Subject: Tender for duct inspection robots

Dear design office,

We maintain the ventilation of public hospitals and schools. Our crews must film the inside of air ducts before and after cleaning, as evidence of the work. We want a four-wheeled, tethered inspection robot with a camera, 150 a year under a framework contract. We will test the first one against each point below.

It must drive in ducts 200 mm wide and 200 mm high, with its lights at any setting, and turn round on the spot in a duct 300 mm wide. It must pass over debris 15 mm high lying between its wheels, climb a 20 degree slope with the tether out, and stop there without rolling back. It should cover 30 m in under four minutes. One person lifts it into ceiling hatches, so please stay under 2.5 kg.

We keep our control cases and 30 m tethers. The tether ends in a 12-pin, A-coded M12 plug and drags with about 4 N. It brings two reversible motor supplies, two dimmed light supplies and a camera supply, all 12 V at the robot and 18 W together, and takes back composite colour video at 75 ohm. Beside it runs a strain cord with a shackle, 5 mm pin. A stuck robot is hauled out by that cord with up to 200 N.

The operator needs light ahead. The crew at the hatch needs light shining back along the duct. Both must be adjustable by hand from level to 30 degrees up, and stay where they are set.

The ducts hold dust and disinfectant mist, so we ask for IP54, in air of 5 to 30 °C. Debris can lock a wheel while the operator keeps driving. That must do no lasting damage at any throttle.

Our depots have hand tools only. They must be able to change a wheel, a motor or the camera, from few kinds of spares.

Regards,
Technical Purchasing, Public Buildings Ventilation Service

**Design reasoning**

**1. What slope, tether and snags ask for**

My mass aim is 2 kg. The groups add up to about 2.2 kg, so I calculate with 2.2 kg, or 21.6 N.

- Climbing: 21.6 × sin 20° + 4 N of tether = 11.4 N of pull. The tyres need a grip of 11.4 / (21.6 × cos 20°) = 0.56.
- Turning on the spot: even at a grip of 1, a tyre slips at 5.4 N × 42.5 mm = 0.23 N m.
- Hauling out: 200 N at the cord. I assume that half of it can catch one tyre sideways, so 100 N.

**2. Turning in 300 mm: skid steering with four motors**

Steered front wheels lose. At 30° of lock and a 114 mm wheelbase, the rear axle's middle runs on a radius of 114 / tan 30° = 197 mm, too wide before the body is added. With skid steering, a 148 mm track and 85 × 32 tyres, the outer corner lies √(90² + 99.5²) = 134 mm from the centre, a 268 mm circle.

One motor a side with a belt would have to slip two tyres: 0.46 N m. The 25 mm planetary gearmotor that suits the space is rated at 0.35 N m. So each wheel gets its own, and together they pull 4 × 0.35 / 0.0425 = 33 N. At 37 rpm the robot runs π × 0.085 × 37 = 9.9 m/min.

**3. Two tubes under a deck, not one box**

The motors lie crosswise, tail to tail. Each reaches 55 mm in from the tube's end, so a 114 mm tube leaves 4 mm between them. The tube is 51 mm across and clears the floor by 42.5 − 25.5 = 17 mm.

A single box round both axles would carry that 17 mm over a length of 165 mm and ground more easily on a ridge. Between the tubes the belly stands 51 mm up. Round tube ends also seal with turned caps and O-rings. A 6 mm aluminium deck, 110 × 158, joins the tubes, and its 1 mm end lips set them parallel.

**4. Keeping snags out of the gearhead**

On the motor's own 4 mm shaft, 100 N at the tyre gives 4.25 N m and 32 × 4250 / (π × 4³) = 676 MPa. I therefore give each wheel a stainless axle in two flanged 10 × 19 × 5 bearings. Their middles are 8.1 mm apart, so each carries 4.25 / 0.0081 = 525 N against a static rating of 840 N.

The hub reaches into the rim, 1.6 mm clear all round, which puts the wheel's middle plane over the outer bearing. The motor's shaft turns the axle through a loose D-shaped hole and carries torque only.

**5. A jammed wheel is also a heat problem**

A motor takes 0.3 A at rated load and only 0.7 A when stalled cold, less when hot or at part throttle. No fuse separates these reliably. A self-resetting cut-out, 65 ± 5 °C, is bonded to each can and wired into its red lead. I estimate the can at up to 25 K over the air at rated torque, so it stays closed up to 60 − 25 = 35 °C. Resettable fuses on the junction board guard against shorts only.

**6. A dry path for the motors' leads**

Leads outside the body would snag. Each motor's lead rises through a 12 mm port in its tube and runs along a channel in the deck's underside to the junction board in the belly. A channel plate and a milled cover close this space with foam, squeezed from 1.5 to 1.0 mm by metal stops. The tether's socket sits in the camera box, and its two four-core leads drop through a 20 × 6.5 slot. All four motor sockets are wired alike, so one spare drive fits any corner. Each lamp's lead goes down through its post; a short bow at the hinge stays exposed.

**7. Camera fixed, lights aimed**

The board camera sits in a milled tub behind a glass window and a hood, 89 mm above the floor. A lamp ahead and a lamp astern stand on posts on the right. Lamps fixed to the box would be simpler but could not be aimed.

Each lamp's tang turns in a slotted post on a 4 mm shoulder screw. Disc springs press it with 420 N and follow wear, where a plain screw would work loose. I estimate 0.7 N m of friction, or 0.7 / 0.061 = 11 N at the lamp's front. Travel is 6° down to 34° up; at 20° down the head would meet the tyre.

Power: motors 4 × 0.3 × 12 = 14.4 W, lamps 2.4 W, camera 1.2 W, together 18 W.

**8. Hauled out backwards**

The cord's eye is in a 2 mm stainless plate behind a rear block. Two M4 screws pass through both into the deck. The plate spans 32 mm between them, and its weakest section runs up through the eye: (200 × 32 / 4) / (21 × 2² / 6) = 114 MPa, against a yield strength of about 200 MPa. Two skids on the plate touch the floor at about 50° if the robot rears, ahead of the tether's plug.

**Making 150 a year**

No moulds; the shapes suit bar, plate, tube and sheet.

- Deck, channel cover, camera base, rear block: milled 6061, with pocket corners rounded for the cutter.
- Tubes: 6061 tube, bored from both ends, then milled.
- Caps, bearing housings, lamp cones, bezels, hood: turned 6061. Both bearing seats are bored in one chucking.
- Axles and lamp posts: 303 stainless, turned. Motor steadies and window ring: turned acetal.
- Channel plate, camera cover and bracket: laser-cut 5052, the last two bent. Tether anchor: laser-cut 304.
- Gaskets: laser-cut foam. Reflectors: spun 1050 aluminium. Lenses: laser-cut acrylic. Circuit boards: FR4, etched and reflowed.
- Bought: glued wheels, gearmotors, cut-outs, bearings, camera, connectors, seals and fasteners.

**Assembly and service**

1. Fit dowels, rear block and anchor to the deck, then the channel gasket and plate.
2. Build each axle on the bench: steadies, drives, hubs. Tighten the steady screws last.
3. Lead the motor plugs along the channel and screw on the tubes.
4. Fit the camera base, camera, regulator board, socket, hood and cover.
5. Build the lamps on their posts and bolt them down.
6. Fit and plug the junction board, close the belly, fit the wheels, aim the lamps.

A wheel comes off with one M4 screw. The camera lies under a cover with eight M3 screws. Two of them face the front lamp's post, with about 12 mm of room, and need a cut-down hexagon key, which comes with each robot. The rear lamp must be raised to reach a third.

**Check against the brief**

- 200 × 200 duct: met, 180 wide and 150 high with a lamp fully raised.
- Turn in 300 mm: met by size, 268 mm. The tether's bend behind the plug is to be tested.
- 15 mm debris: met with new tyres, 17 mm. With the 3 mm spikes worn off it would be 14 mm, so tyres must be changed before wear and their sag under load, which is to be measured, take up 2 mm.
- 20° slope: torque met, 33 N against 11.4 N. Grip of 0.56 on dusty sheet is to be tested; it is the real limit.
- Holding on the slope: to be tested. There is no brake, only gear friction, which must hold 11.4 × 0.0425 / 4 = 0.12 N m a wheel; if it doesn't, the drives need a brake.
- 30 m in four minutes: met, about three.
- Under 2.5 kg: met by estimate, 2.2 kg, though over my own aim. That leaves 0.3 kg for the four slip clutches, not counted yet.
- Tether, 12 V and 18 W: met at rated load, with no power in reserve. Not met with jammed motors: all four stalled cold, with lamps and camera, would draw 4 × 0.7 × 12 + 2.4 + 1.2 = 37.2 W, which the supply has to limit. Nothing in the robot does so; whether the present control cases do, and at what current, has to be settled with the buyer.
- Plug, video and shackle pin: met as drawn, with a 12-pin A-coded M12 socket, composite colour video into 75 ohm and a 6 mm eye for the 5 mm pin. The shackle's front ear has only 4.5 mm from the eye's middle up to the rear block, so its fit is to be tried; if it touches, the eye must sit lower.
- 200 N haul: met at the anchor, 114 MPa, and at the wheel bearings as long as no tyre takes more than half of it sideways. All of it on one tyre would put 1,050 N on a bearing rated at 840 N; to carry that, the bearings' middles must stand more than 200 × 42.5 / 840 = 10.1 mm apart, or the bearings be larger. Not met at the gearheads: a tyre that catches and cannot roll reaches their 0.8 N m peak at 0.8 / 0.0425 = 19 N. Before release each drive needs a slip clutch between gearhead and wheel that lets go above the rated 0.35 N m but below 0.8 N m; haul and locked wheel are to be tested with it, as it may rub and wear in a jam. The model doesn't include this clutch yet, and its hub has no room for it; if the wheels move outward to make some, width and turning circle must be worked out again.
- Lamp aim: met, level to 34° up. They dip only 6°, so the near floor gets little direct light. Holding is to be tested.
- IP54, and running in air of 5 to 30 °C: to be tested.
- Disinfectant: not shown. Alcohol can craze laser-cut acrylic, so the buyer has to name the agent; the lamp lenses may have to be glass.
- Locked wheel: not met as drawn. The temperatures are estimates, to be tested. By its current, a motor stalled cold gives at least 0.35 × 0.7 / 0.3 = 0.82 N m, over the gearhead's 0.8 N m, so the clutch is needed here too.
- Depot repair: met for the wheel, and for the camera with the cut-down key. Drawing a new motor's lead through port and channel is to be tested. Three kinds of spares serve: wheel, motor with cut-out and lead, camera.

One more open point: the front lamp's edge stands about 30° off the lens axis and may show at the side of the picture. The lens's field of view has to be checked before release; if the lamp shows, its post must move back.

design.py (build123d, millimetres) builds the pieces and their assembly, and ends with product, the parts list, where each made piece names the folder of its shop programs. Its other words: bodies: what moves as one, the first standing still; joins: how the copies of a body hold; joints: a tree, each at 0 in the pose drawn; holds_by: the pair that keeps a setting, or hand, or load; flexible: thin and springy; stops: copies that meet at the end of a range; rolls: how it runs on the floor; cables: drawn only; order: each copy with the way it comes from, and how far; show: about six seconds of the product at work; along: threaded on before the wire is fixed; carries: the load of its use; yearly: how many are made in a year; spec: the ratings, loads, sizes and flows of such a product; drives: what moves each axis; tolerances: datums, sizes and fits that matter, by piece. Part 1 of 3:

FILE: design.py
"""Four-wheeled duct inspection crawler. +x is the robot's left, -y is forward."""
import math

from build123d import *


UP = (Align.CENTER, Align.CENTER, Align.MIN)
DOWN = (Align.CENTER, Align.CENTER, Align.MAX)
CLEAR = {2: 2.4, 2.5: 2.9, 3: 3.4, 4: 4.5}  # clearance holes, ISO 273 medium
PITCH = {2: 0.4, 2.5: 0.45, 3: 0.5, 4: 0.7, 6: 1}
SINK = 6.8  # countersink for ISO 10642 M3
EDGE = 0.5  # lead-in and edge chamfers

# Wheels, bought ready glued; z is the wheel's axis, from its middle plane outward
WHEELBASE, TRACK = 114, 148
TYRE_D, TYRE_W = 85, 32
AXLE_Z = TYRE_D / 2
SPIKE_H, SPIKE_ROOT, SPIKE_TIP, SPIKE_ROWS, SPIKE_PITCH, SPIKE_LEAN = 3, 3.2, 1.6, 40, 5.2, 35
CASING_R, SHOULDER_R, SPIKE_SEAT = AXLE_Z - SPIKE_H, 6, 0.3
CASING_WALL = 2
BEAD_D, BEAD_W = 56, 3  # 2.2 inch bead seat
LINER_W, LINER_BORE = 20, 54.5  # stretched onto the rim
RIM_D, LIP_W, LIP_FACE = 60, 1.5, 2
RIB_W, RIB_D = 1.2, 59  # inner wall of the bead channel
BARREL_BORE, WEB = 53.2, 2
DISH_DEPTH, DISH_R, CROWN_R, CROWN_H = 7, 22.8, 6, 1.5
VENT_R, VENT_W, VENT_ARC, VENTS = 20.8, 2, 46, 4
WHEEL_HEX, HEX_DEPTH, HEX_BOSS = 12, 5, 16.5  # 12 mm model-car wheel hexagon
RIM_FACE = TYRE_W / 2
DISH_Z = RIM_FACE - DISH_DEPTH
WASHER_Z = DISH_Z + CROWN_H
HEX_FLOOR = WASHER_Z - 2.5
BEAD_OUT = RIM_FACE - LIP_W
BEAD_IN = BEAD_OUT - BEAD_W
REAR_WHEEL_TURN = 45

# Axle tube; z is its axis, y is up, -x is the side that faces away from the robot's middle
TUBE_D, TUBE_L = 51, 114
TUBE_BORE, CORE_D, CORE_L = 38, 33, 30  # the stock's bore is left in the middle, as a shoulder for both steadies
TUBE_FLAT, TUBE_SHOULDER, SHOULDER_H = 20.5, 14, 1.2  # seat for the deck
TUBE_SCREWS = [(x, z) for x in (-11, 11) for z in (-35, 35)]
WIRE_HOLE = 12  # passes a motor's plug
PORT_GROOVE, PORT_DEPTH = (14.8, 19), 1.05  # for O-ring 15 x 1.5
STEADY_AT, FRONT_STEADY, STEADY_SINK = 19, 140, 6  # the steadies' set screws, in countersunk mouths
REAR_STEADY = 200  # points down, so that a key passes under the rear block
CAP_PCD, CAP_SCREWS, CAP_TURN, CAP_TAP = 44.5, 3, 30, 7.5

# One wheel drive; z runs outward from the tube's end
MOTOR_D, GEAR_L, CAN_D, CAN_L = 25, 22, 24.4, 30  # 25 mm planetary gearmotor
MOTOR_PILOT, MOTOR_HOLES, MOTOR_THREAD = 7, 17, 4  # its face: pilot 7, two M3 at 17
SHAFT_D, SHAFT_FLAT, SHAFT_L = 4, 3.5, 10
TAIL_COVER_D, TAIL_COVER_L = 20, 4  # insulates the motor's tags and grips its leads
MOTOR_Z = 1
MOTOR_END = MOTOR_Z - GEAR_L - CAN_L
CUTOUT_L, CUTOUT_W, CUTOUT_T, CUTOUT_LEADS = 13.5, 5.4, 2.4, 2.6  # bimetal thermal protector TB02, on top of the motor's can
CUTOUT_Y, CUTOUT_Z = CAN_D / 2 + 0.2, MOTOR_END + CAN_L / 2  # bedded in heat-conducting epoxy over the rotor's middle
FLANGE_D, CAP_FLANGE, CAP_FACE, CAP_PILOT = 50, 1.5, 4, 30
PILOT_D, PILOT_GLAND, PILOT_SEAL = CAP_PILOT - 0.02, 32.8, 0.8  # the gland is for O-ring 30 x 1
SPIGOT_D, SPIGOT_L, CAP_HOLLOW, MOTOR_POCKET = TUBE_BORE - 0.05, 8, 32, 26
GROOVE_D, GROOVE_W, GROOVE_Z = 35.6, 2, -4  # for O-ring 35 x 1.5
BEARING_BORE, BEARING_D, BEARING_W, BEARING_FLANGE, BEARING_LIP = 10, 19, 5, 21, 1  # flanged bearing F6800
INNER_RING_D, BEARING_SEAT = 12.6, BEARING_D - 0.012  # the seat is the middle of M7
BEARING_IN, BEARING_OUT = 6.3, 19.4  # the flanged faces of the axle's two bearings
SEAT_START, HOUSING_END = BEARING_IN + BEARING_LIP, BEARING_OUT - BEARING_LIP
HOUSING_NOSE, HOUSING_BOSS, HOUSING_ROOM = 24, 35, 22
JOURNAL_D, COLLAR_D = BEARING_BORE - 0.02, 11.8  # the axle slides into its bearings
CLIP_GROOVE, CLIP_SLOT, CLIP_T, CLIP_LUG, CLIP_BACK, CLIP_PLAY = 9.6, 1.1, 1, 3.3, 1.8, 0.1  # circlip DIN 471 10 x 1
CLIP_Z = BEARING_IN - CLIP_PLAY - CLIP_T
DRIVE_D, DRIVE_FLAT, DRIVE_MOUTH = SHAFT_D + 0.1, SHAFT_FLAT + 0.1, 5.8  # the axle floats on the motor's shaft
AXLE_BORE, AXLE_TAP = 4 - PITCH[4], 8  # one hole right through is the broach's pilot and the core of the M4; the wheel screw's thread lock seals it
UNDERCUT_D, UNDERCUT_W = 4.4, 2  # the broach runs out here, and its chips break off
WHEEL_Z = (TRACK - TUBE_L) / 2
AXLE_START, AXLE_END = CAP_FACE + 0.5, WHEEL_Z + HEX_FLOOR
DRIVE_END = MOTOR_Z + SHAFT_L
STEADY_D, STEADY_BORE, STEADY_W = TUBE_BORE - 0.1, CAN_D + 0.1, 2 * STEADY_AT - CORE_L
STEADY_GAP = 8  # stands at the top, and passes the cut-out with its leads
DIMPLE_D, DIMPLE, DRILL_POINT = 4.2, 1.1, 118  # takes the set screw's tip
DIMPLE_ANGLES = [turn for angle in (FRONT_STEADY, REAR_STEADY) for turn in (angle, 180 - angle)]  # a steady fits either tube, either way round
DIMPLE_CONE = DIMPLE_D / 2 / math.tan(math.radians(DRILL_POINT / 2))
SET_SCREW_TIP = STEADY_D / 2 - DIMPLE - 0.35  # its flat point seats in the dimple's cone

# Deck; z = 0 is the face that lies on the tubes
DECK_W, DECK_FRONT, DECK_REAR, DECK_T, DECK_LIP, DECK_CORNER = 110, -77, 81, 6, 1, 2
DECK_Z = AXLE_Z + TUBE_FLAT
DECK_TOP = DECK_Z + DECK_T
LIP_Y = WHEELBASE / 2 + TUBE_SHOULDER
DECK_SCREWS = [(z, side * WHEELBASE / 2 + x) for side in (-1, 1) for x, z in TUBE_SCREWS]
REBATE, GASKET_T, GASKET_BAND, GASKET_PLAY = 1, 1.5, 3, 0.2
CHANNEL_W, CHANNEL_DEPTH, CHANNEL_END, POCKET_R = 14, 4.7, 63.5, 3  # passes a motor's plug
DECK_POCKETS, POCKET_DEPTH = [(72, -17.5, 19.5), (46, 0, 27.5)], 4  # width, from y, to y
PLATE_T, PLATE_RIM, TONGUE_W = 1.5, 1.5, 25  # channel plate: the channel's floor, from tube to tube
TONGUE_SLOT_W, TONGUE_SLOT = TONGUE_W + 0.6, PLATE_T + 0.1
TRAY_L, TRAY_W, TRAY_H, TRAY_R, TRAY_WALL, TRAY_FLOOR = 106, 62, 10.5, 6, 2.5, 1.5  # channel cover
TRAY_SCREWS = [(x, y) for x in (-30, 30) for y in (-25.5, 25.5)]
TRAY_LUG, TRAY_STOP, TRAY_SINK, TRAY_TAP = 11, 6, 3.7, 4.4
BOARD_T, BOARD_BOSS = 1.6, 7
JUNCTION_AT, JUNCTION_L, JUNCTION_W = (0, -3), 64, 32
JUNCTION_SCREWS = [(x, -6) for x in (-13.5, 13.5)]  # inside the camera base's gasket
RISER_AT, RISER_L, RISER_W = (6, 22), 20, 6.5  # slot in deck and camera base that passes the eight-way plug
POST_HOLE, POST_GLAND, POST_SEAL = 6.1, 10, 1.15  # the gland is for O-ring 6 x 1.5
DOWEL_D, DOWEL_L, DOWEL_DEPTH, DOWEL_AT = 2, 5, 3, -6.8  # clocks a lamp post

# Rear block and anchor; y = 0 is the deck's rear edge, z as for the deck
BLOCK_W, BLOCK_L, BLOCK_TOP, BLOCK_R = 64, 25, 15, 1.5
SEAM_Y, SEAM_W, SEAM_DEPTH = 5, 1, 0.5
BLOCK_BOTTOM, BLOCK_STEP = -DECK_LIP, 2  # its step lies on the deck
BLOCK_BACK = BLOCK_L - BLOCK_STEP
BLOCK_SCREWS, BLOCK_TAP = [(x, 2.5) for x in (-16, 16)], 10.3
ANCHOR_SCREWS, ANCHOR_CBORE = [(x, 10.5) for x in (-27.5, 27.5)], 6.5
ANCHOR_T, ANCHOR_R, ANCHOR_EAR, ANCHOR_W = 2, 3, 7, 42
EYE_D, EYE_Z, EYE_BRIDGE = 6, -5.5, 4.5  # for the shackle of the tether's strain cord
SKID_W, SKID_TIP = 9, -28  # the skids meet the floor before the tether's plug when the robot rears

# Camera; z = 0 is the deck's top
BOX_W, BOX_H, BOX_FRONT, BOX_REAR = 46, 43, -35, 73
COVER_T, COVER_GAP, COVER_HOLE = 1, 0.5, 3.6
BASE_W, BASE_H = BOX_W - 2 * COVER_T - 0.4, BOX_H - COVER_T
SCREW_INSET, SCREW_ROWS = 13, (13, 27)
COVER_SCREWS = [(y, z) for y in (BOX_FRONT + SCREW_INSET, BOX_REAR - SCREW_INSET) for z in SCREW_ROWS]
BASE_WALL, FRONT_WALL, BASE_LAND, BASE_FLOOR, RAIL_H, BASE_R = 4, 5, 1.5, 3, 8, 5.5
ROOM_W, ROOM_FRONT, ROOM_REAR = BASE_W - 2 * BASE_WALL, BOX_FRONT + FRONT_WALL, BOX_REAR - BASE_WALL
BOX_MIDDLE, SEAT_L = (BOX_FRONT + BOX_REAR) / 2, BOX_REAR - BOX_FRONT - 2 * BASE_LAND
BASE_POCKETS = [(ROOM_W, ROOM_FRONT, -3), (ROOM_W, 7, 46), (17, 35, 64), (ROOM_W, 53, ROOM_REAR)]
BASE_SCREWS = [(x, y) for x in (-13.5, 13.5) for y in (-22, 61)]
BASE_CHAMFER, COVER_FOAM, COVER_SEAT = 0.8, 3, 1.9
FOOT_LAND, FOOT_GROOVE = 1, 3.5  # groove for the base gasket
SOCKET_Z, SOCKET_HOLE = 23, 16.2  # M12 A-coded panel socket with M16 x 1.5 shank, in the rear wall
SOCKET_THREAD, SOCKET_PITCH, SOCKET_MATE, SOCKET_FACE, SOCKET_TAIL, SOCKET_CUP = 16, 1.5, 12, 10, 9, 4
SOCKET_NUT_Z, SOCKET_NUT_H, SOCKET_PIN = 2, 3, 0.76
SOCKET_PINS = [*PolarLocations(3.15, 9, 110), *PolarLocations(1.2, 3, 90)]
LENS_Z = 20
HOOD_D, HOOD_L, HOOD_BORE = 38, 19, 33
HOOD_THREAD, HOOD_PITCH, FINE, HOOD_SPIGOT = 32, 1, 0.75, 5  # M32 x 1 into the base, M32 x 0.75 for the window's ring
RELIEF, RELIEF_OUT, RELIEF_IN = 1.5, 0.7, 0.1  # thread reliefs: width, and depth past the major diameter
APERTURE, WINDOW_D, WINDOW_T, WINDOW_Z, WINDOW_SEAL = 26, 30, 2, 4.5, 1.2
RING_Z, RING_L, RING_BORE, RING_PINS, RING_PIN, RING_PIN_L = WINDOW_Z + WINDOW_T, 4, 25, 28, 1.2, 2
CAMERA_BOARD, CAMERA_HOLES, CAMERA_LENS, STANDOFF = 32, 28, 22, 5  # 32 mm board camera
CAMERA_CORNERS = GridLocations(CAMERA_HOLES, CAMERA_HOLES, 2, 2).locations
HOLDER_SCREWS, HOLDER_H = [(-10, 0), (10, 0)], 4  # M12 lens holder
BRACKET_Y, BRACKET_T, BRACKET_W, BRACKET_TAB, BRACKET_END, BRACKET_EYE = -10, 2, 33, 17, 6.5, 14
BRACKET_SCREWS = [(x, 2) for x in (-4.5, 4.5)]
REGULATOR_Y, REGULATOR_L, REGULATOR_W = 46, 32, 36
REGULATOR_SCREWS = [(x, 49.5) for x in (-12.3, 12.3)]

# Lamps; on the post z = 0 is the deck's top, on the lamp z runs from the pivot along the beam
LAMP_X, LAMP_Y, PIVOT_H, LAMP_DIP = -43, 21, 32, 4
POST_D, HEAD_D, HEAD_TOP = 10, 11, 6
HEAD_NOSE, HEAD_TAPER = 9, 2.5  # the raised lamp's shoulder lies on this nose
POST_COLLAR, COLLAR_Z = 13, (-6.5, -5)  # the dipped lamp's shoulder lies on this collar
FOOT_D, FOOT_H, NOTCH_W, STUD_L = 16, 2, DOWEL_D + 0.05, 10.5
SLOT_W, SLOT_DEPTH, SPOT_D, SPOT_X = 4, 22, 8.5, 4.6
TANG_D, TANG_T, PIVOT_HOLE = 9, SLOT_W - 0.05, 4.03
PIVOT_D, PIVOT_L, PIVOT_NECK, PIVOT_THREAD = 4, 10, 1.5, 7  # shoulder screw 4 x 10, M3
DISC_D, DISC_BORE, DISC_T, DISC_CONE, DISC_SQUEEZE = 8, 4.2, 0.4, 0.2, 0.15  # disc spring DIN 2093 A 8
DISC_STACK = 2 * (2 * DISC_T + DISC_CONE - DISC_SQUEEZE)  # two nested pairs, face to face: 420 N, which holds the lamp with about 0.7 N m
LAMP_D, LAMP_L, TAIL_D, TAIL_Z, CONE_D, CONE_Z = 38, 61, 10, 6.7, 36.6, 50
FIN_GROOVES, FIN_W, FIN_DEPTH = (28, 32, 36, 40), 1.5, 0.9
LAMP_THREAD, CONE_END, CONE_MOUTH = 35, 56, 31.6  # M35 x 0.75
LED_Z, LED_ROOM, LED_BOARD, LED_T, LED_SCREWS, LED_TAP = 41, 26, 25, 1, (-9.5, 9.5), 5
LEAD_ROOM, LEAD_ROOM_Z, LEAD_HOLE, LED_PADS = 14, 18, 2.2, -4.9
LEAD_AT, LEAD_SLANT, LEAD_SEAT_W = (0, -4.9, 12), 25, 5  # the lead's hole starts square on a milled seat under the cone; it slants so that short tools pass the tang
LEAD_HOLE_L = (LEAD_ROOM_Z - LEAD_AT[2]) / math.cos(math.radians(LEAD_SLANT))
LEAD_D, POTTING_L = 1.5, 6  # the lamp's lead is potted in the cone and in the post once it is threaded
LENS_D, LENS_T, BEZEL_MOUTH = 34, 2, 31
BEZEL_RIM, BEZEL_RIM_L = 36.6, 3  # the narrower rim that stands out of the bezel, round the lens
LENS_SEAL, SKIRT_SEAL = 1.2, 0.8  # room for O-rings of 1.5 on the lens and of 1 under the bezel's skirt
SKIRT_D = LAMP_THREAD + 2 * RELIEF_IN
SKIRT_GROOVE = SKIRT_D - 2 * SKIRT_SEAL
REFLECTOR_T, REFLECTOR_HOLE, REFLECTOR_R = 0.6, 12, 1.3
REFLECTOR = [(7, 0), (10.6, 3.6), (13.3, 7.6), (15, 12.1), (LENS_D / 2, 12.1)]  # its bright face, in three facets
LAMP_LENS_Z = CONE_END + REFLECTOR_T
AIM_DOWN, AIM_UP = 6, 34  # where the cone's shoulder meets the post

# JST side-entry connectors: PH for the drives, the tether and the camera; SH for the lamps, whose plug passes the post's nut
PH_PITCH, PH_MOUTH, PH_H, PH_OUT, PH_INSET = 2, 4.4, 5.5, 3, 5.1
SH_PITCH, SH_MOUTH, SH_H, SH_OUT, SH_INSET = 1, 2.6, 2.9, 2, 3.3
PH_WAYS = {"Eight-way": 8, "Four-way": 4, "Three-way": 3, "Two-way": 2}
JUNCTION_SOCKETS = {  # kind, place on the board, turn
    "J1": ("Eight-way", -11, JUNCTION_W / 2 - PH_INSET, 180),  # tether
    "J2": ("Two-way", -4.7, PH_INSET - JUNCTION_W / 2, 0),  # front left motor
    "J3": ("Two-way", 4.7, PH_INSET - JUNCTION_W / 2, 0),  # front right motor
    "J4": ("Two-way", 4.5, JUNCTION_W / 2 - PH_INSET, 180),  # rear left motor
    "J5": ("Two-way", 14, JUNCTION_W / 2 - PH_INSET, 180),  # rear right motor
    "J6": ("Small", JUNCTION_L / 2 - SH_INSET, -3, 90),  # front lamp
    "J7": ("Small", JUNCTION_L / 2 - SH_INSET, 8, 90),  # rear lamp
}
MOTOR_SOCKETS = {"J2": ("FRONT", "LEFT"), "J3": ("FRONT", "RIGHT"), "J4": ("REAR", "LEFT"), "J5": ("REAR", "RIGHT")}  # all alike: pin 1 is the fused A rail and takes the red lead
REGULATOR_SOCKETS = {
    "J1": ("Four-way", 7.5, PH_INSET - REGULATOR_W / 2, 0),  # tether
    "J2": ("Three-way", -7.5, PH_INSET - REGULATOR_W / 2, 0),  # camera
}


def bays(rows, radius):
    """Rounded rectangles on the centre line, each (width, from y, to y)."""
    with BuildSketch() as sketch:
        for width, start, end in rows:
            with Locations((0, (start + end) / 2)):
                RectangleRounded(width, end - start, radius)
    return sketch.sketch


def corners(sketch, *places):
    """The corners of a sketch that lie at these places."""
    return [v for v in sketch.vertices() if any(math.dist((v.X, v.Y), p) < 0.01 for p in places)]


def cone_radius(z):
    """The lamp cone's radius at z."""
    return (TAIL_D + (CONE_D - TAIL_D) * (z - TAIL_Z) / (CONE_Z - TAIL_Z)) / 2


# ---------------------------------------------------------------- wheels, bought

def tread_spike():
    with BuildPart() as spike:
        Cone(SPIKE_ROOT / 2, SPIKE_TIP / 2, SPIKE_H + 0.5, align=DOWN)
    return spike.part


def make_tyre():
    spike, lip = tread_spike(), RIM_D / 2 + 0.1
    lean, tread = math.radians(SPIKE_LEAN), RIM_FACE - SHOULDER_R
    row = [Plane((AXLE_Z, 0, k * SPIKE_PITCH), (0, 1, 0), (1, 0, 0)) for k in (-1.5, -0.5, 0.5, 1.5)]
    for side in (-1, 1):
        way = Vector(math.cos(lean), 0, side * math.sin(lean))
        row.append(Plane(Vector(CASING_R - SHOULDER_R, 0, side * tread) + way * (SHOULDER_R + SPIKE_H), (0, 1, 0), way))
    with BuildPart() as tyre:
        with BuildSketch(Plane.XZ) as casing:
            Polygon((BEAD_D / 2, BEAD_IN + 0.05), (BEAD_D / 2, BEAD_OUT - 0.05), (lip, BEAD_OUT - 0.05), (lip, RIM_FACE), (CASING_R, RIM_FACE), (CASING_R, 0),
                    (CASING_R - CASING_WALL, 0), (CASING_R - CASING_WALL, RIM_FACE - CASING_WALL), (lip + 1.5, RIM_FACE - CASING_WALL), (lip, BEAD_IN + 0.05), align=None)
            fillet(corners(casing, (CASING_R, RIM_FACE)), SHOULDER_R)
            with Locations(Pos(CASING_R - SHOULDER_R, tread) * Rot(0, 0, SPIKE_LEAN) * Pos(SHOULDER_R - SPIKE_SEAT, 0)):  # a flat band under the shoulder's spikes
                Rectangle(SPIKE_H, SHOULDER_R, align=(Align.MIN, Align.CENTER), mode=Mode.SUBTRACT)
            fillet(corners(casing, (CASING_R - CASING_WALL, RIM_FACE - CASING_WALL)), SHOULDER_R - CASING_WALL)
            mirror(about=Plane.XZ)
        revolve(axis=Axis.Z)
        with Locations(*[Rot(0, 0, k * 360 / SPIKE_ROWS) * place.location for k in range(SPIKE_ROWS) for place in row]):
            add(spike)
    return tyre.part


def make_tyre_liner():
    with BuildPart() as liner:
        with BuildSketch():
            Circle(CASING_R - CASING_WALL)
            Circle(LINER_BORE / 2, mode=Mode.SUBTRACT)
        extrude(amount=LINER_W)
    return liner.part


RIM_DISH = [(RIM_D / 2 - LIP_FACE, RIM_FACE), (DISH_R, DISH_Z), (VENT_R - VENT_W, DISH_Z), (CROWN_R, WASHER_Z)]


def make_rim():
    seat, lip, rib, bore, draft = BEAD_D / 2, RIM_D / 2, RIB_D / 2, BARREL_BORE / 2, 0.15
    channel = [(seat, BEAD_IN - RIB_W - draft), (rib, BEAD_IN - RIB_W), (rib, BEAD_IN - draft), (seat, BEAD_IN), (seat, BEAD_OUT), (lip, BEAD_OUT + draft), (lip, RIM_FACE)]
    with BuildPart() as rim:
        with BuildSketch(Plane.XZ) as section:
            Polygon(*[(r, -z) for r, z in reversed(channel)], *channel,
                    *RIM_DISH, (CLEAR[4] / 2, WASHER_Z),
                    (CLEAR[4] / 2, HEX_FLOOR - HEX_DEPTH), (HEX_BOSS / 2 - draft, HEX_FLOOR - HEX_DEPTH), (HEX_BOSS / 2, HEX_FLOOR + 0.2),
                    (VENT_R - VENT_W, DISH_Z - WEB), (DISH_R + 0.9, DISH_Z - WEB), (bore - 1.3, DISH_Z + 0.2), (bore - 0.3, DISH_Z + 0.2), (bore, -RIM_FACE), align=None)
            fillet(corners(section, (DISH_R, DISH_Z)), WEB * 0.75)
            fillet(corners(section, (HEX_BOSS / 2, HEX_FLOOR + 0.2), (bore - 0.3, DISH_Z + 0.2), (bore - 1.3, DISH_Z + 0.2), *[(seat, k * (BEAD_IN - RIB_W - draft)) for k in (-1, 1)]), WEB / 4)
        revolve(axis=Axis.Z)
        with BuildSketch(Plane.XY.offset(HEX_FLOOR)):
            RegularPolygon(WHEEL_HEX / 2 + 0.05, 6, major_radius=False)
        extrude(amount=-HEX_DEPTH, mode=Mode.SUBTRACT)
        with BuildSketch():
            with BuildLine(mode=Mode.PRIVATE):
                vent = CenterArc((0, 0), VENT_R, -VENT_ARC / 2, VENT_ARC)
            with PolarLocations(0, VENTS):
                SlotArc(vent, VENT_W)
        extrude(amount=RIM_FACE, mode=Mode.SUBTRACT)
    return rim.part


# ---------------------------------------------------------------- wheel drives

def axle_tube(steady_angle):
    with BuildPart() as tube:
        Cylinder(TUBE_D / 2, TUBE_L)
        Cylinder(TUBE_BORE / 2, TUBE_L, mode=Mode.SUBTRACT)
        chamfer(tube.edges().filter_by(GeomType.CIRCLE), EDGE)
        with BuildSketch():
            Circle(TUBE_BORE / 2)
            Circle(CORE_D / 2, mode=Mode.SUBTRACT)
        extrude(amount=CORE_L / 2, both=True)
        with BuildSketch():
            Polygon((TUBE_D, TUBE_FLAT), (TUBE_D, TUBE_D), (-TUBE_D, TUBE_D), (-TUBE_D, TUBE_FLAT - SHOULDER_H), (-TUBE_SHOULDER, TUBE_FLAT - SHOULDER_H), (-TUBE_SHOULDER, TUBE_FLAT), align=None)
        extrude(amount=TUBE_L, both=True, mode=Mode.SUBTRACT)
        with Locations((0, TUBE_FLAT - TONGUE_SLOT)):  # takes the channel plate's tongue
            Box(TUBE_D, TUBE_D, TONGUE_SLOT_W, align=(Align.CENTER, Align.MIN, Align.CENTER), mode=Mode.SUBTRACT)
        with BuildSketch(Plane.XZ.offset(TONGUE_SLOT - TUBE_FLAT)):
            Circle(PORT_GROOVE[1] / 2)
            Circle(PORT_GROOVE[0] / 2, mode=Mode.SUBTRACT)
        extrude(amount=PORT_DEPTH, mode=Mode.SUBTRACT)
        with BuildSketch(Plane.XZ):
            Circle(WIRE_HOLE / 2)
            with Locations(*TUBE_SCREWS):
                Circle(3 / 2)
        extrude(amount=-TUBE_D, mode=Mode.SUBTRACT)
        with Locations(Plane.YZ.rotated((0, 0, steady_angle)).offset(TUBE_D / 2)):
            with Locations((0, -STEADY_AT), (0, STEADY_AT)):
                CounterSinkHole(4 / 2, STEADY_SINK / 2, TUBE_D / 2, counter_sink_angle=90)
        with Locations((0, 0, -TUBE_L / 2), (0, 0, TUBE_L / 2)):
            with PolarLocations(CAP_PCD / 2, CAP_SCREWS, CAP_TURN):
                Cylinder(3 / 2, 2 * CAP_TAP, mode=Mode.SUBTRACT)
    return tube.part


def make_front_tube():
    return axle_tube(FRONT_STEADY)


def make_rear_tube():
    return axle_tube(REAR_STEADY)


END_CAP_SPIGOT = [(SPIGOT_D / 2 - EDGE, -SPIGOT_L), (SPIGOT_D / 2, EDGE - SPIGOT_L), (SPIGOT_D / 2, 0), (FLANGE_D / 2, 0)]
END_CAP_FACE = [(PILOT_D / 2 - 0.3, CAP_FACE), (PILOT_D / 2, CAP_FACE - 0.3), (PILOT_D / 2, CAP_FLANGE), (FLANGE_D / 2, CAP_FLANGE)]
END_CAP_INSIDE = [(CAP_HOLLOW / 2, -SPIGOT_L), (CAP_HOLLOW / 2, MOTOR_Z - 2.5), (MOTOR_POCKET / 2, MOTOR_Z - 2.5), (MOTOR_POCKET / 2, MOTOR_Z), (MOTOR_PILOT / 2 + 0.3, MOTOR_Z), (MOTOR_PILOT / 2, MOTOR_Z + 0.3)]


def make_end_cap():
    with BuildPart() as cap:
        with BuildSketch(Plane.XZ):
            Polygon(*END_CAP_SPIGOT, *reversed(END_CAP_FACE), (END_CAP_INSIDE[-1][0], CAP_FACE), *reversed(END_CAP_INSIDE), align=None)
            with Locations((GROOVE_D / 2, GROOVE_Z)):
                Rectangle(3, GROOVE_W, align=(Align.MIN, Align.CENTER), mode=Mode.SUBTRACT)
        revolve(axis=Axis.Z)
        with PolarLocations(CAP_PCD / 2, CAP_SCREWS, CAP_TURN):
            Hole(CLEAR[3] / 2)
        with Locations((0, 0, CAP_FACE)):
            with GridLocations(MOTOR_HOLES, 0, 2, 1):
                CounterSinkHole(CLEAR[3] / 2, SINK / 2, counter_sink_angle=90)
    return cap.part


HOUSING_OUTSIDE = [(HOUSING_NOSE / 2 - EDGE, HOUSING_END), (HOUSING_NOSE / 2, HOUSING_END - EDGE), (HOUSING_NOSE / 2, SEAT_START + 2.5),
                   (HOUSING_BOSS / 2, CAP_FACE + 1), (HOUSING_BOSS / 2, CAP_FACE), (FLANGE_D / 2, CAP_FACE)]
HOUSING_INSIDE = [(PILOT_GLAND / 2, CAP_FLANGE), (PILOT_GLAND / 2, CAP_FLANGE + PILOT_SEAL), (CAP_PILOT / 2, CAP_FLANGE + PILOT_SEAL), (CAP_PILOT / 2, CAP_FACE + 0.3),
                  (HOUSING_ROOM / 2, SEAT_START), (BEARING_SEAT / 2 + 0.3, SEAT_START), (BEARING_SEAT / 2, SEAT_START + 0.3), (BEARING_SEAT / 2, HOUSING_END - 0.3), (BEARING_SEAT / 2 + 0.3, HOUSING_END)]


def make_bearing_housing():
    with BuildPart() as housing:
        with BuildSketch(Plane.XZ):
            Polygon(*HOUSING_OUTSIDE, (FLANGE_D / 2, CAP_FLANGE), *HOUSING_INSIDE, align=None)
        revolve(axis=Axis.Z)
        with PolarLocations(CAP_PCD / 2, CAP_SCREWS, CAP_TURN):
            Hole(CLEAR[3] / 2)
    return housing.part


AXLE_JOURNAL = [(JOURNAL_D / 2 - 0.1, AXLE_START), (JOURNAL_D / 2, AXLE_START + 0.1), (JOURNAL_D / 2, BEARING_OUT), (COLLAR_D / 2, BEARING_OUT), (COLLAR_D / 2, AXLE_END - HEX_DEPTH), (WHEEL_HEX / 2 + 1, AXLE_END - HEX_DEPTH)]
AXLE_CHAMFER = [(WHEEL_HEX / 2 - 0.2, AXLE_END), (WHEEL_HEX / 2 + 1, AXLE_END - 0.7)]


def drive_hole():
    """The D-shaped hole that the motor's shaft turns the axle by."""
    with BuildSketch() as hole:
        Circle(DRIVE_D / 2)
        with Locations((DRIVE_FLAT, 0)):
            Rectangle(DRIVE_D, DRIVE_D, mode=Mode.SUBTRACT)
    return hole.sketch


def make_axle():
    with BuildPart() as axle:
        with BuildSketch(Plane.XY.offset(AXLE_START)):
            RegularPolygon(WHEEL_HEX / 2, 6, major_radius=False)
        extrude(amount=AXLE_END - AXLE_START)
        with BuildSketch(Plane.XZ):
            Polygon((0, AXLE_START), *AXLE_JOURNAL, *reversed(AXLE_CHAMFER), (0, AXLE_END), align=None)
            with Locations((CLIP_GROOVE / 2, CLIP_Z)):
                Rectangle(1, CLIP_SLOT, align=(Align.MIN, Align.MIN), mode=Mode.SUBTRACT)
        revolve(axis=Axis.Z, mode=Mode.INTERSECT)
        with Locations(Plane.XY.offset(AXLE_START).reverse()):
            CounterSinkHole(AXLE_BORE / 2, DRIVE_MOUTH / 2, counter_sink_angle=90)
        with Locations((0, 0, DRIVE_END)):
            Cylinder(UNDERCUT_D / 2, UNDERCUT_W, align=UP, mode=Mode.SUBTRACT)
        extrude(Plane.XY.offset(AXLE_START) * drive_hole(), DRIVE_END - AXLE_START, mode=Mode.SUBTRACT)
        with Locations((0, 0, AXLE_END)):
            Hole(4 / 2, AXLE_TAP)
    return axle.part


def make_motor_steady():
    with BuildPart() as steady:
        Cylinder(STEADY_D / 2, STEADY_W)
        Cylinder(STEADY_BORE / 2, STEADY_W, mode=Mode.SUBTRACT)
        chamfer(steady.edges().filter_by(GeomType.CIRCLE), EDGE)
        Box(STEADY_GAP, STEADY_D, STEADY_W, align=(Align.CENTER, Align.MIN, Align.CENTER), mode=Mode.SUBTRACT)
        with Locations(*[Rot(0, 0, angle) * Pos(STEADY_D / 2 - DIMPLE, 0) * Rot(0, 90, 0) for angle in DIMPLE_ANGLES]):
            Cylinder(DIMPLE_D / 2, DIMPLE, align=UP, mode=Mode.SUBTRACT)
            Cone(0, DIMPLE_D / 2, DIMPLE_CONE, align=DOWN, mode=Mode.SUBTRACT)
    return steady.part


# ---------------------------------------------------------------- deck

def tray_outline(more=0):
    return bays([(TRAY_L + 2 * more, -TRAY_W / 2 - more, TRAY_W / 2 + more)], TRAY_R + more)


def channel_outline(more=0):
    return bays([(CHANNEL_W + 2 * more, -CHANNEL_END - more, CHANNEL_END + more)], POCKET_R + more)


def tray_room():
    """The room inside the channel cover's wall and screw lugs."""
    with BuildSketch() as room:
        add(tray_outline(-TRAY_WALL))
        with Locations(*[(x, math.copysign(TRAY_W / 2, y)) for x, y in TRAY_SCREWS]):
            RectangleRounded(TRAY_LUG, 2 * TRAY_LUG, POCKET_R, mode=Mode.SUBTRACT)
        fillet(corners(room, *[(x + k * TRAY_LUG / 2, math.copysign(TRAY_W / 2 - TRAY_WALL, y)) for x, y in TRAY_SCREWS for k in (-1, 1)]), TRAY_R - TRAY_WALL)
    return room.sketch


def gasket_outline(more=0):
    """One closed line round the room and the whole channel."""
    return tray_outline(GASKET_BAND - TRAY_WALL + more) + channel_outline(EDGE + GASKET_BAND + more)


def riser():
    with BuildSketch() as slot, Locations(RISER_AT):
        RectangleRounded(RISER_L, RISER_W, POCKET_R)
    return slot.sketch


def less_bosses(outline, bosses=()):
    """An outline, less the bosses of the junction board and others: (places, diameter)."""
    with BuildSketch() as pocket:
        add(outline)
        for places, d in [(JUNCTION_SCREWS, BOARD_BOSS), *bosses]:
            with Locations(*places):
                Circle(d / 2, mode=Mode.SUBTRACT)
    return pocket.sketch


def deck_rebate():
    """Seat of the channel gasket, round the channel plate's stops."""
    return less_bosses(gasket_outline(GASKET_PLAY), [(TRAY_SCREWS, TRAY_STOP)])


def deck_pocket():
    return less_bosses(bays(DECK_POCKETS, POCKET_R))


POST_PLACES = [(LAMP_X, -LAMP_Y), (LAMP_X, LAMP_Y)]
DOWEL_PLACES = [(x + DOWEL_AT, y) for x, y in POST_PLACES]


def make_deck():
    with BuildPart() as deck:
        with BuildSketch(Plane.XY.offset(-DECK_LIP)):
            add(bays([(DECK_W, DECK_FRONT, DECK_REAR)], DECK_CORNER))
        extrude(amount=DECK_T + DECK_LIP)
        chamfer(deck.edges().group_by(Axis.Z)[-1], EDGE)
        Box(2 * DECK_W, 2 * LIP_Y, DECK_LIP, align=DOWN, mode=Mode.SUBTRACT)  # the lips set both tubes parallel
        extrude(deck_rebate(), REBATE, mode=Mode.SUBTRACT)
        extrude(deck_pocket(), POCKET_DEPTH, mode=Mode.SUBTRACT)
        extrude(channel_outline(), CHANNEL_DEPTH, mode=Mode.SUBTRACT)
        extrude(riser(), DECK_T, mode=Mode.SUBTRACT)
        with Locations(*[(x, y, DECK_T) for x, y in DECK_SCREWS]):
            CounterSinkHole(CLEAR[3] / 2, SINK / 2, counter_sink_angle=90)
        with Locations(*BASE_SCREWS, *JUNCTION_SCREWS):
            Hole(3 / 2)
        with Locations(*[(x, y, DECK_T) for x, y in POST_PLACES]):
            CounterBoreHole(POST_HOLE / 2, POST_GLAND / 2, POST_SEAL)
        with Locations(*[(x, y, DECK_T) for x, y in DOWEL_PLACES]):
            Hole(DOWEL_D / 2, DOWEL_DEPTH)
        with Locations(*TRAY_SCREWS):
            Cylinder(2.5 / 2, TRAY_TAP, align=UP, mode=Mode.SUBTRACT)
        with Locations(Plane.XZ.offset(-DECK_REAR)):
            with Locations(*BLOCK_SCREWS):
                Cylinder(4 / 2, BLOCK_TAP, align=UP, mode=Mode.SUBTRACT)
    return deck.part


def make_channel_gasket():
    with BuildPart() as gasket:
        with BuildSketch():
            add(gasket_outline())
            add(tray_room() + channel_outline(EDGE), mode=Mode.SUBTRACT)
            with Locations(*TRAY_SCREWS):
                Circle(TRAY_STOP / 2 + GASKET_PLAY, mode=Mode.SUBTRACT)
        extrude(amount=GASKET_T)
    return gasket.part


def make_channel_plate():
    with BuildPart() as plate:
        with BuildSketch():
            add(tray_outline(PLATE_RIM))
            RectangleRounded(TONGUE_W, 2 * (LIP_Y - GASKET_PLAY), POCKET_R)  # the deck's lips locate its ends
            add(tray_room(), mode=Mode.SUBTRACT)
            with Locations(*TRAY_SCREWS):
                Circle(CLEAR[2.5] / 2, mode=Mode.SUBTRACT)
            with GridLocations(0, WHEELBASE, 1, 2):
                Circle(WIRE_HOLE / 2, mode=Mode.SUBTRACT)
        extrude(amount=PLATE_T)
    return plate.part


def make_tray_gasket():
    with BuildPart() as gasket:
        with BuildSketch():
            add(tray_outline(GASKET_BAND - TRAY_WALL))
            add(tray_room(), mode=Mode.SUBTRACT)
            with Locations(*TRAY_SCREWS):
                Circle(TRAY_STOP / 2 + GASKET_PLAY, mode=Mode.SUBTRACT)
        extrude(amount=GASKET_T)
    return gasket.part


def make_channel_cover():
    with BuildPart() as tray:
        extrude(tray_outline(), TRAY_H - REBATE)
        chamfer(tray.edges().group_by(Axis.Z)[0], EDGE)
        extrude(Plane.XY.offset(TRAY_FLOOR) * tray_room(), TRAY_H, mode=Mode.SUBTRACT)
        with Locations(*TRAY_SCREWS):
            Cylinder(TRAY_STOP / 2, TRAY_H, align=UP)  # these stops set the gasket's squeeze
            Hole(CLEAR[2.5] / 2)
            Cylinder(5 / 2, TRAY_SINK, align=UP, mode=Mode.SUBTRACT)
    return tray.part


JUNCTION_HOLES = [(JUNCTION_AT[0] - x, y - JUNCTION_AT[1]) for x, y in JUNCTION_SCREWS]  # the board hangs parts down
REGULATOR_HOLES = [(x, y - REGULATOR_Y) for x, y in REGULATOR_SCREWS]


def make_junction_board():
    with BuildPart() as board:
        with BuildSketch():
            Rectangle(JUNCTION_L, JUNCTION_W)
            with Locations(*JUNCTION_HOLES):
                Circle(3.2 / 2, mode=Mode.SUBTRACT)
        extrude(amount=BOARD_T)
    return board.part


def block_section(less=0):
    """The rear block's outline, in x and z."""
    with BuildSketch() as section, Locations((0, (BLOCK_TOP + BLOCK_BOTTOM) / 2)):
        RectangleRounded(BLOCK_W - 2 * less, BLOCK_TOP - BLOCK_BOTTOM - 2 * less, BLOCK_R - less)
    return section.sketch


def make_rear_block():
    with BuildPart() as block:
        extrude(Plane.XZ.offset(-BLOCK_BACK) * block_section(), BLOCK_L)
        chamfer(block.edges().group_by(Axis.Y)[0] + block.edges().group_by(Axis.Y)[-1], EDGE)
        extrude(Plane.XZ.offset(-SEAM_Y) * (block_section() - block_section(SEAM_DEPTH)), SEAM_W / 2, both=True, mode=Mode.SUBTRACT)
        with Locations((0, 0, DECK_T)):
            Box(2 * BLOCK_W, BLOCK_STEP, BLOCK_TOP, align=(Align.CENTER, Align.MAX, Align.MAX), mode=Mode.SUBTRACT)
        with Locations(Plane.XZ.offset(BLOCK_STEP)):
            with Locations(*BLOCK_SCREWS):
                Hole(CLEAR[4] / 2)
            with Locations(*ANCHOR_SCREWS):
                CounterBoreHole(CLEAR[3] / 2, ANCHOR_CBORE / 2, BLOCK_STEP)
    return block.part


def anchor_blank():
    """The anchor's outline: two ears, the eye's bridge and two skids."""
    (ear, level), bridge = ANCHOR_SCREWS[1], EYE_Z - EYE_D / 2 - EYE_BRIDGE
    with BuildSketch() as blank:
        with Locations((0, level)):
            SlotCenterToCenter(2 * ear, ANCHOR_EAR)
            Rectangle(ANCHOR_W, level - bridge, align=(Align.CENTER, Align.MAX))
        with Locations(*[(side * (ANCHOR_W - SKID_W) / 2, SKID_TIP / 2) for side in (-1, 1)]):
            SlotOverall(-SKID_TIP, SKID_W, rotation=90)
        fillet(corners(blank, *[(side * x, z) for side in (-1, 1) for x, z in ((ANCHOR_W / 2, level - ANCHOR_EAR / 2), (ANCHOR_W / 2 - SKID_W, bridge))]), ANCHOR_R)
        with Locations(*BLOCK_SCREWS):
            Circle(CLEAR[4] / 2, mode=Mode.SUBTRACT)
        with Locations((0, EYE_Z)):
            Circle(EYE_D / 2, mode=Mode.SUBTRACT)
    return blank.sketch


def make_tether_anchor():
    with BuildPart() as anchor:
        extrude(anchor_blank(), ANCHOR_T)
        with Locations(*ANCHOR_SCREWS):
            Hole(3 / 2)
    return anchor.part


# ---------------------------------------------------------------- camera

def foot_band(play=0):
    """The groove in the camera base's underside, or with some play the gasket that lies in it."""
    outer, inner = FOOT_LAND + play, FOOT_LAND + FOOT_GROOVE - play
    return bays([(BASE_W - 2 * outer, BOX_FRONT + outer, BOX_REAR - outer)], BASE_R - play) - bays([(BASE_W - 2 * inner, BOX_FRONT + inner, BOX_REAR - inner)], BASE_R - FOOT_GROOVE + play)


def make_camera_base():
    with BuildPart() as base:
        with Locations((0, BOX_FRONT)):
            Box(BASE_W, BOX_REAR - BOX_FRONT, BASE_H, align=(Align.CENTER, Align.MIN, Align.MIN))
        chamfer(base.edges().filter_by(Axis.Y).group_by(Axis.Z)[-1], BASE_CHAMFER)  # room for the cover's bends
        with BuildSketch(Plane.XY.offset(RAIL_H)):
            add(bays([(ROOM_W, ROOM_FRONT, ROOM_REAR)], BASE_R))
        extrude(amount=BOX_H, mode=Mode.SUBTRACT)
        with Locations((0, BOX_MIDDLE, BASE_H)):  # seat of the cover's gasket; the cover lands on both ends
            Box(BOX_W, SEAT_L, COVER_SEAT, align=DOWN, mode=Mode.SUBTRACT)
        with BuildSketch(Plane.XY.offset(BASE_FLOOR)):
            add(bays(BASE_POCKETS, BASE_R))
        extrude(amount=RAIL_H, mode=Mode.SUBTRACT)
        with Locations(Plane.XZ.offset(-BOX_FRONT)):
            with Locations((0, LENS_Z)):
                Cylinder(HOOD_THREAD / 2, FRONT_WALL + BASE_R, align=DOWN, mode=Mode.SUBTRACT)
        with Locations(Plane.XZ.offset(-BOX_REAR)):
            with Locations((0, SOCKET_Z)):
                Cylinder(SOCKET_HOLE / 2, BASE_WALL, align=UP, mode=Mode.SUBTRACT)
        with BuildSketch(Plane.YZ):
            with Locations(*COVER_SCREWS):
                Circle(3 / 2)
        extrude(amount=BOX_W, both=True, mode=Mode.SUBTRACT)
        with Locations(*BASE_SCREWS):
            Hole(CLEAR[3] / 2)
        with Locations(*BRACKET_SCREWS, *REGULATOR_SCREWS):
            Hole(3 / 2)
        extrude(riser(), BASE_FLOOR, mode=Mode.SUBTRACT)
        extrude(foot_band(), REBATE, mode=Mode.SUBTRACT)
    return base.part


def make_base_gasket():
    with BuildPart() as gasket:
        extrude(foot_band((FOOT_GROOVE - GASKET_BAND) / 2), GASKET_T)
    return gasket.part


def make_camera_cover():
    with BuildPart() as cover:
        with BuildSketch(Plane.XZ.offset(-BOX_FRONT)) as section:
            with Locations((0, COVER_GAP)):
                Rectangle(BOX_W, BOX_H - COVER_GAP, align=(Align.CENTER, Align.MIN))
            Rectangle(BOX_W - 2 * COVER_T, BASE_H, align=(Align.CENTER, Align.MIN), mode=Mode.SUBTRACT)
            fillet(section.vertices().group_by(Axis.Y)[-2], COVER_T)
            fillet(section.vertices().group_by(Axis.Y)[-1], 2 * COVER_T)
        extrude(amount=BOX_FRONT - BOX_REAR)
        with BuildSketch(Plane.YZ):
            with Locations(*COVER_SCREWS):
                Circle(COVER_HOLE / 2)
        extrude(amount=BOX_W, both=True, mode=Mode.SUBTRACT)
    return cover.part


def make_cover_gasket():
    with BuildPart() as gasket:
        with BuildSketch():
            Rectangle(BOX_W - 4 * COVER_T - 0.4, SEAT_L - 0.6)
            RectangleRounded(ROOM_W - 4, SEAT_L - 10, BASE_R, mode=Mode.SUBTRACT)
        extrude(amount=COVER_FOAM)
    return gasket.part


BRACKET_BEND = RAIL_H + 2 * BRACKET_T  # height at which the foot's bend begins


def bracket_upright():
    """The camera bracket's upright, about the lens axis, with the reliefs for its foot."""
    with BuildSketch() as upright:
        RectangleRounded(BRACKET_W, BRACKET_W, 2)
        with Locations((0, BRACKET_BEND - LENS_Z)):
            Rectangle(BRACKET_TAB + 2 * BRACKET_T, BRACKET_W, align=(Align.CENTER, Align.MAX), mode=Mode.SUBTRACT)
            with GridLocations(BRACKET_TAB + BRACKET_T, 0, 2, 1):
                Circle(BRACKET_T / 2, mode=Mode.SUBTRACT)
        with Locations((0, 3)):
            Circle(BRACKET_EYE / 2, mode=Mode.SUBTRACT)
    return upright.sketch


def make_camera_bracket():
    back = BRACKET_Y + BRACKET_T
    with BuildPart() as bracket:
        with BuildSketch(Plane.XZ.offset(-back).shift_origin((0, back, LENS_Z))):
            add(bracket_upright())
            with GridLocations(CAMERA_HOLES, CAMERA_HOLES, 2, 2):
                Circle(2 / 2, mode=Mode.SUBTRACT)
        extrude(amount=BRACKET_T)
        with BuildSketch(Plane.YZ) as foot:
            Polygon((BRACKET_Y, RAIL_H), (BRACKET_END, RAIL_H), (BRACKET_END, RAIL_H + BRACKET_T), (back, RAIL_H + BRACKET_T), (back, BRACKET_BEND + 1), (BRACKET_Y, BRACKET_BEND + 1), align=None)
            fillet(corners(foot, (back, RAIL_H + BRACKET_T)), BRACKET_T)
            fillet(corners(foot, (BRACKET_Y, RAIL_H)), 2 * BRACKET_T)
        extrude(amount=BRACKET_TAB / 2, both=True)
        with Locations(*BRACKET_SCREWS):
            Hole(CLEAR[3] / 2)
    return bracket.part


def make_regulator_board():
    with BuildPart() as board:
        with BuildSketch():
            Rectangle(REGULATOR_L, REGULATOR_W)
            with Locations(*REGULATOR_HOLES):
                Circle(3.2 / 2, mode=Mode.SUBTRACT)
        extrude(amount=BOARD_T)
    return board.part


HOOD_OUTSIDE = [(HOOD_D / 2 - 0.8, HOOD_L), (HOOD_D / 2, HOOD_L - 0.8), (HOOD_D / 2, 0)]
HOOD_NECK = [(HOOD_THREAD / 2 - 0.6, -HOOD_SPIGOT), (HOOD_THREAD / 2, 0.6 - HOOD_SPIGOT), (HOOD_THREAD / 2, 0), (HOOD_D / 2, 0)]


def hood_inside(thread):
    """The hood's bore from its mouth: ring thread, window room, seal seat, aperture."""
    room, seat = WINDOW_D / 2 + 0.3, WINDOW_Z - WINDOW_SEAL
    return [(HOOD_BORE / 2 + EDGE, HOOD_L), (HOOD_BORE / 2, HOOD_L - EDGE), (HOOD_BORE / 2, RING_Z + RING_L + 1), (thread / 2, RING_Z + RING_L + 1 - (HOOD_BORE - thread) / 2),
            (thread / 2, RING_Z), (room, RING_Z), (room, seat), (APERTURE / 2, seat), (APERTURE / 2, -HOOD_SPIGOT)]


def make_lens_hood():
    with BuildPart() as hood:
        with BuildSketch(Plane.XZ):
            Polygon(*HOOD_OUTSIDE, *reversed(HOOD_NECK[:-1]), *reversed(hood_inside(HOOD_THREAD)), align=None)
            with Locations((HOOD_THREAD / 2, -RELIEF / 2)):  # thread reliefs
                Rectangle(2 * RELIEF_OUT, RELIEF, mode=Mode.SUBTRACT)
            with Locations((HOOD_THREAD / 2, RING_Z + RELIEF / 2)):
                Rectangle(2 * RELIEF_IN, RELIEF, mode=Mode.SUBTRACT)
        revolve(axis=Axis.Z)
    return hood.part


def make_window_ring():
    with BuildPart() as ring:
        Cylinder(HOOD_THREAD / 2, RING_L, align=UP)
        chamfer(ring.edges().filter_by(GeomType.CIRCLE), EDGE)
        Hole(RING_BORE / 2)
        with Locations((0, 0, RING_L)):  # for a pin spanner
            with GridLocations(0, RING_PINS, 1, 2):
                Cylinder(RING_PIN / 2, RING_PIN_L, align=DOWN, mode=Mode.SUBTRACT)
    return ring.part


# ---------------------------------------------------------------- lamps

POST_HEAD = [(HEAD_NOSE / 2, PIVOT_H + HEAD_TOP), (HEAD_D / 2, PIVOT_H + HEAD_TOP - HEAD_TAPER), (HEAD_D / 2, PIVOT_H + COLLAR_Z[1] + 0.5),
             (POST_COLLAR / 2, PIVOT_H + COLLAR_Z[1]), (POST_COLLAR / 2, PIVOT_H + COLLAR_Z[0])]
POST_STEM = [(POST_D / 2, PIVOT_H + COLLAR_Z[0]), (POST_D / 2, FOOT_H), (FOOT_D / 2, FOOT_H)]
POST_STUD = [(6 / 2 - 0.7, -STUD_L), (6 / 2, 0.7 - STUD_L), (6 / 2, 0), (FOOT_D / 2, 0)]
NOTCH_FLOOR = DOWEL_AT + DOWEL_D / 2 + 0.2


def make_lamp_post():
    with BuildPart() as post:
        with BuildSketch(Plane.XZ):
            Polygon((0, POST_HEAD[0][1]), *POST_HEAD, *POST_STEM, *reversed(POST_STUD), (0, -STUD_L), align=None)
        revolve(axis=Axis.Z)
        with Locations((0, 0, PIVOT_H - SLOT_DEPTH)):
            Box(SLOT_W, 2 * HEAD_D, 2 * SLOT_DEPTH, align=UP, mode=Mode.SUBTRACT)
            Cylinder(LEAD_HOLE / 2, 2 * PIVOT_H, align=DOWN, mode=Mode.SUBTRACT)
        with Locations(Plane.YZ.shift_origin((0, 0, PIVOT_H))):
            Hole(PIVOT_HOLE / 2)
            with Locations((0, 0, -SPOT_X - HEAD_D / 2), (0, 0, SPOT_X + HEAD_D / 2)):
                Cylinder(SPOT_D / 2, HEAD_D, mode=Mode.SUBTRACT)
        with Locations((NOTCH_FLOOR, 0)):  # for the deck's dowel
            Box(FOOT_D, NOTCH_W, FOOT_H, align=(Align.MAX, Align.CENTER, Align.MIN), mode=Mode.SUBTRACT)
    return post.part


CONE_SPIGOT = [(LAMP_THREAD / 2 - EDGE, CONE_END), (LAMP_THREAD / 2, CONE_END - EDGE), (LAMP_THREAD / 2, CONE_Z), (CONE_D / 2, CONE_Z)]
CONE_INSIDE = [(CONE_MOUTH / 2, CONE_END), (CONE_MOUTH / 2, CONE_Z + 2), (LED_ROOM / 2, LED_Z + 3), (LED_ROOM / 2, LED_Z), (LEAD_ROOM / 2, LED_Z)]
LEAD_SEAT = Pos(LEAD_AT) * Rot(-LEAD_SLANT, 0, 0)  # z runs up the lead's hole

def make_lamp_cone():
    with BuildPart() as cone:
        with BuildSketch(Plane.XZ):
            Polygon(*CONE_SPIGOT, (TAIL_D / 2, TAIL_Z), (TANG_D / 2, TAIL_Z), (TANG_D / 2, 0), (0, 0), (0, LEAD_ROOM_Z), (LEAD_ROOM / 2, LEAD_ROOM_Z), *reversed(CONE_INSIDE), align=None)
            with Locations(*[(cone_radius(z) - FIN_DEPTH, z) for z in FIN_GROOVES]):
                Rectangle(3, FIN_W, align=(Align.MIN, Align.CENTER), mode=Mode.SUBTRACT)
            with Locations((LAMP_THREAD / 2, CONE_Z + RELIEF / 2)):  # thread relief and O-ring groove
                Rectangle(LAMP_THREAD - SKIRT_GROOVE, RELIEF, mode=Mode.SUBTRACT)
        revolve(axis=Axis.Z)
        Sphere(TANG_D / 2)
        with BuildSketch(Plane.XY.offset(TAIL_Z)):  # the tang's flats
            with GridLocations(TANG_T + TANG_D, 0, 2, 1):
                Rectangle(TANG_D, 2 * TANG_D)
        extrude(amount=-2 * TAIL_Z, mode=Mode.SUBTRACT)
        Cylinder(PIVOT_HOLE / 2, TAIL_D, rotation=(0, 90, 0), mode=Mode.SUBTRACT)
        with BuildSketch(Plane(LEAD_SEAT)), Locations((0, -LEAD_SEAT_W / 2)):  # the drill's seat, open to the outside
            SlotCenterToCenter(LEAD_SEAT_W, LEAD_SEAT_W, rotation=90)
        extrude(amount=-TAIL_D, mode=Mode.SUBTRACT)
        with Locations(LEAD_SEAT):
            Cylinder(LEAD_HOLE / 2, LEAD_HOLE_L + 1, align=UP, mode=Mode.SUBTRACT)
        with Locations(*[(x, 0, LED_Z) for x in LED_SCREWS]):
            Cylinder(2 / 2, LED_TAP, align=DOWN, mode=Mode.SUBTRACT)
    return cone.part


BEZEL_SEAT = LAMP_LENS_Z + LENS_T + LENS_SEAL
BEZEL_RELIEF = CONE_END + 0.5
BEZEL_NOSE = [(BEZEL_RIM / 2 - EDGE, LAMP_L), (BEZEL_RIM / 2, LAMP_L - EDGE), (BEZEL_RIM / 2, LAMP_L - BEZEL_RIM_L), (LAMP_D / 2 - 0.3, LAMP_L - BEZEL_RIM_L), (LAMP_D / 2, LAMP_L - BEZEL_RIM_L - 0.3)]
BEZEL_OUTSIDE = [(LAMP_D / 2, CONE_Z + 2), (CONE_D / 2 + 0.2, CONE_Z)]
BEZEL_ROOM = (LAMP_THREAD - FINE) / 2
BEZEL_SKIRT = [(SKIRT_D / 2 + 0.3, CONE_Z), (SKIRT_D / 2, CONE_Z + 0.3), (SKIRT_D / 2, CONE_Z + RELIEF)]
BEZEL_FRONT = [(BEZEL_MOUTH / 2 + 1.2, LAMP_L), (BEZEL_MOUTH / 2, BEZEL_SEAT + 0.6), (BEZEL_MOUTH / 2, BEZEL_SEAT)]


def make_lamp_bezel():
    with BuildPart() as bezel:
        with BuildSketch(Plane.XZ):
            Polygon(*BEZEL_NOSE, *BEZEL_OUTSIDE, *BEZEL_SKIRT, (LAMP_THREAD / 2, CONE_Z + RELIEF + RELIEF_IN), (LAMP_THREAD / 2, BEZEL_RELIEF), (BEZEL_ROOM, BEZEL_RELIEF), (BEZEL_ROOM, BEZEL_SEAT),
                    *reversed(BEZEL_FRONT), align=None)
            with Locations((LAMP_THREAD / 2, BEZEL_RELIEF - RELIEF / 2)):  # thread relief
                Rectangle(2 * RELIEF_IN, RELIEF, mode=Mode.SUBTRACT)
        revolve(axis=Axis.Z)
    return bezel.part


def make_lamp_reflector():
    face = [Vector(REFLECTOR_HOLE / 2, 0), *map(Vector, REFLECTOR)]
    normals = [(b - a).normalized().rotate(Axis.Z, -90) for a, b in zip(face, face[1:])]
    back = [point + (m + n) * (REFLECTOR_T / (1 + m.dot(n))) for point, m, n in zip(face, normals[:1] + normals, normals + normals[-1:])]
    with BuildPart() as reflector:
        with BuildSketch(Plane.XZ) as wall:
            Polygon(*back, *reversed(face), align=None)
            fillet(corners(wall, REFLECTOR[-2]), REFLECTOR_R)
            fillet(corners(wall, (back[-2].X, back[-2].Y)), REFLECTOR_R - REFLECTOR_T)
        revolve(axis=Axis.Z)
    return reflector.part


def make_lamp_lens():
    with BuildPart() as lens:
        Cylinder(LENS_D / 2, LENS_T, align=UP)
    return lens.part


def make_lamp_board():
    with BuildPart() as board:
        Cylinder(LED_BOARD / 2, LED_T, align=UP)
        with Locations(*[(x, 0) for x in LED_SCREWS]):
            Hole(2.2 / 2)
    return board.part


# ---------------------------------------------------------------- bought parts

def make_screw(kind, d, length):
    """A socket screw: cap (ISO 4762), button (ISO 7380), sunk (ISO 10642) or set (ISO 4026)."""
    r, tip = d / 2, 0.12 * d
    if kind == "cap":
        head, key = {2: (1.9, 1.5), 2.5: (2.25, 2), 3: (2.75, 2.5), 4: (3.5, 3)}[d]
        top, outline = d, [(r, 0), (head, 0), (head, 0.9 * d), (head - 0.1 * d, d)]
    elif kind == "button":
        top, key, outline = 0.55 * d, 2, [(r, 0), (0.95 * d, 0), (0.95 * d, 0.08 * d), (0.87 * d, 0.22 * d), (0.68 * d, 0.42 * d), (0.42 * d, 0.55 * d)]
    elif kind == "sunk":
        top, key, outline = 0, 2, [(r, -0.62 * d), (1.12 * d, 0)]
    else:
        top, key, outline = 0, d / 2, [(r, 0)]
    with BuildPart() as screw:
        with BuildSketch(Plane.XZ):
            Polygon((0, -length), (r - tip, -length), (r, tip - length), *outline, (0, top), align=None)
        revolve(axis=Axis.Z)
        with BuildSketch(Plane.XY.offset(top)):
            RegularPolygon(key / 2, 6, major_radius=False)
        extrude(amount=-0.45 * d, mode=Mode.SUBTRACT)
    return screw.part


def make_ring(bore, outside, height):
    """A washer, a plug of sealant or a bearing's inner ring."""
    with BuildPart() as ring:
        Cylinder(outside / 2, height, align=UP)
        Hole(bore / 2)
    return ring.part


def make_o_ring(bore, cord):
    with BuildPart() as ring:
        Torus((bore + cord) / 2, cord / 2)
    return ring.part


def make_nut(d, flats, height, insert=0):
    """A hexagon nut; a lock nut has a collar round its nylon insert."""
    with BuildPart() as nut:
        with BuildSketch():
            RegularPolygon(flats / 2, 6, major_radius=False)
        extrude(amount=height)
        if insert:
            Cylinder(0.47 * flats, height + insert, align=UP)
            chamfer(nut.edges().group_by(Axis.Z)[-1], insert / 4)
        Hole(d / 2)
    return nut.part


def make_dowel():
    with BuildPart() as dowel:
        Cylinder(DOWEL_D / 2, DOWEL_L, align=UP)
        chamfer(dowel.edges().filter_by(GeomType.CIRCLE), 0.2)
    return dowel.part


def make_bearing_outer_ring():
    """The flange lies on z = 0; the rubber seals stand back from both faces."""
    race, back = BEARING_D / 2 - 1.2, 0.2
    with BuildPart() as ring:
        with BuildSketch(Plane.XZ):
            Polygon((race, 0), (BEARING_FLANGE / 2, 0), (BEARING_FLANGE / 2, BEARING_LIP), (BEARING_D / 2, BEARING_LIP), (BEARING_D / 2, BEARING_W), (race, BEARING_W),
                    (race, BEARING_W - back), (INNER_RING_D / 2 + 0.05, BEARING_W - back), (INNER_RING_D / 2 + 0.05, back), (race, back), align=None)
        revolve(axis=Axis.Z)
    return ring.part
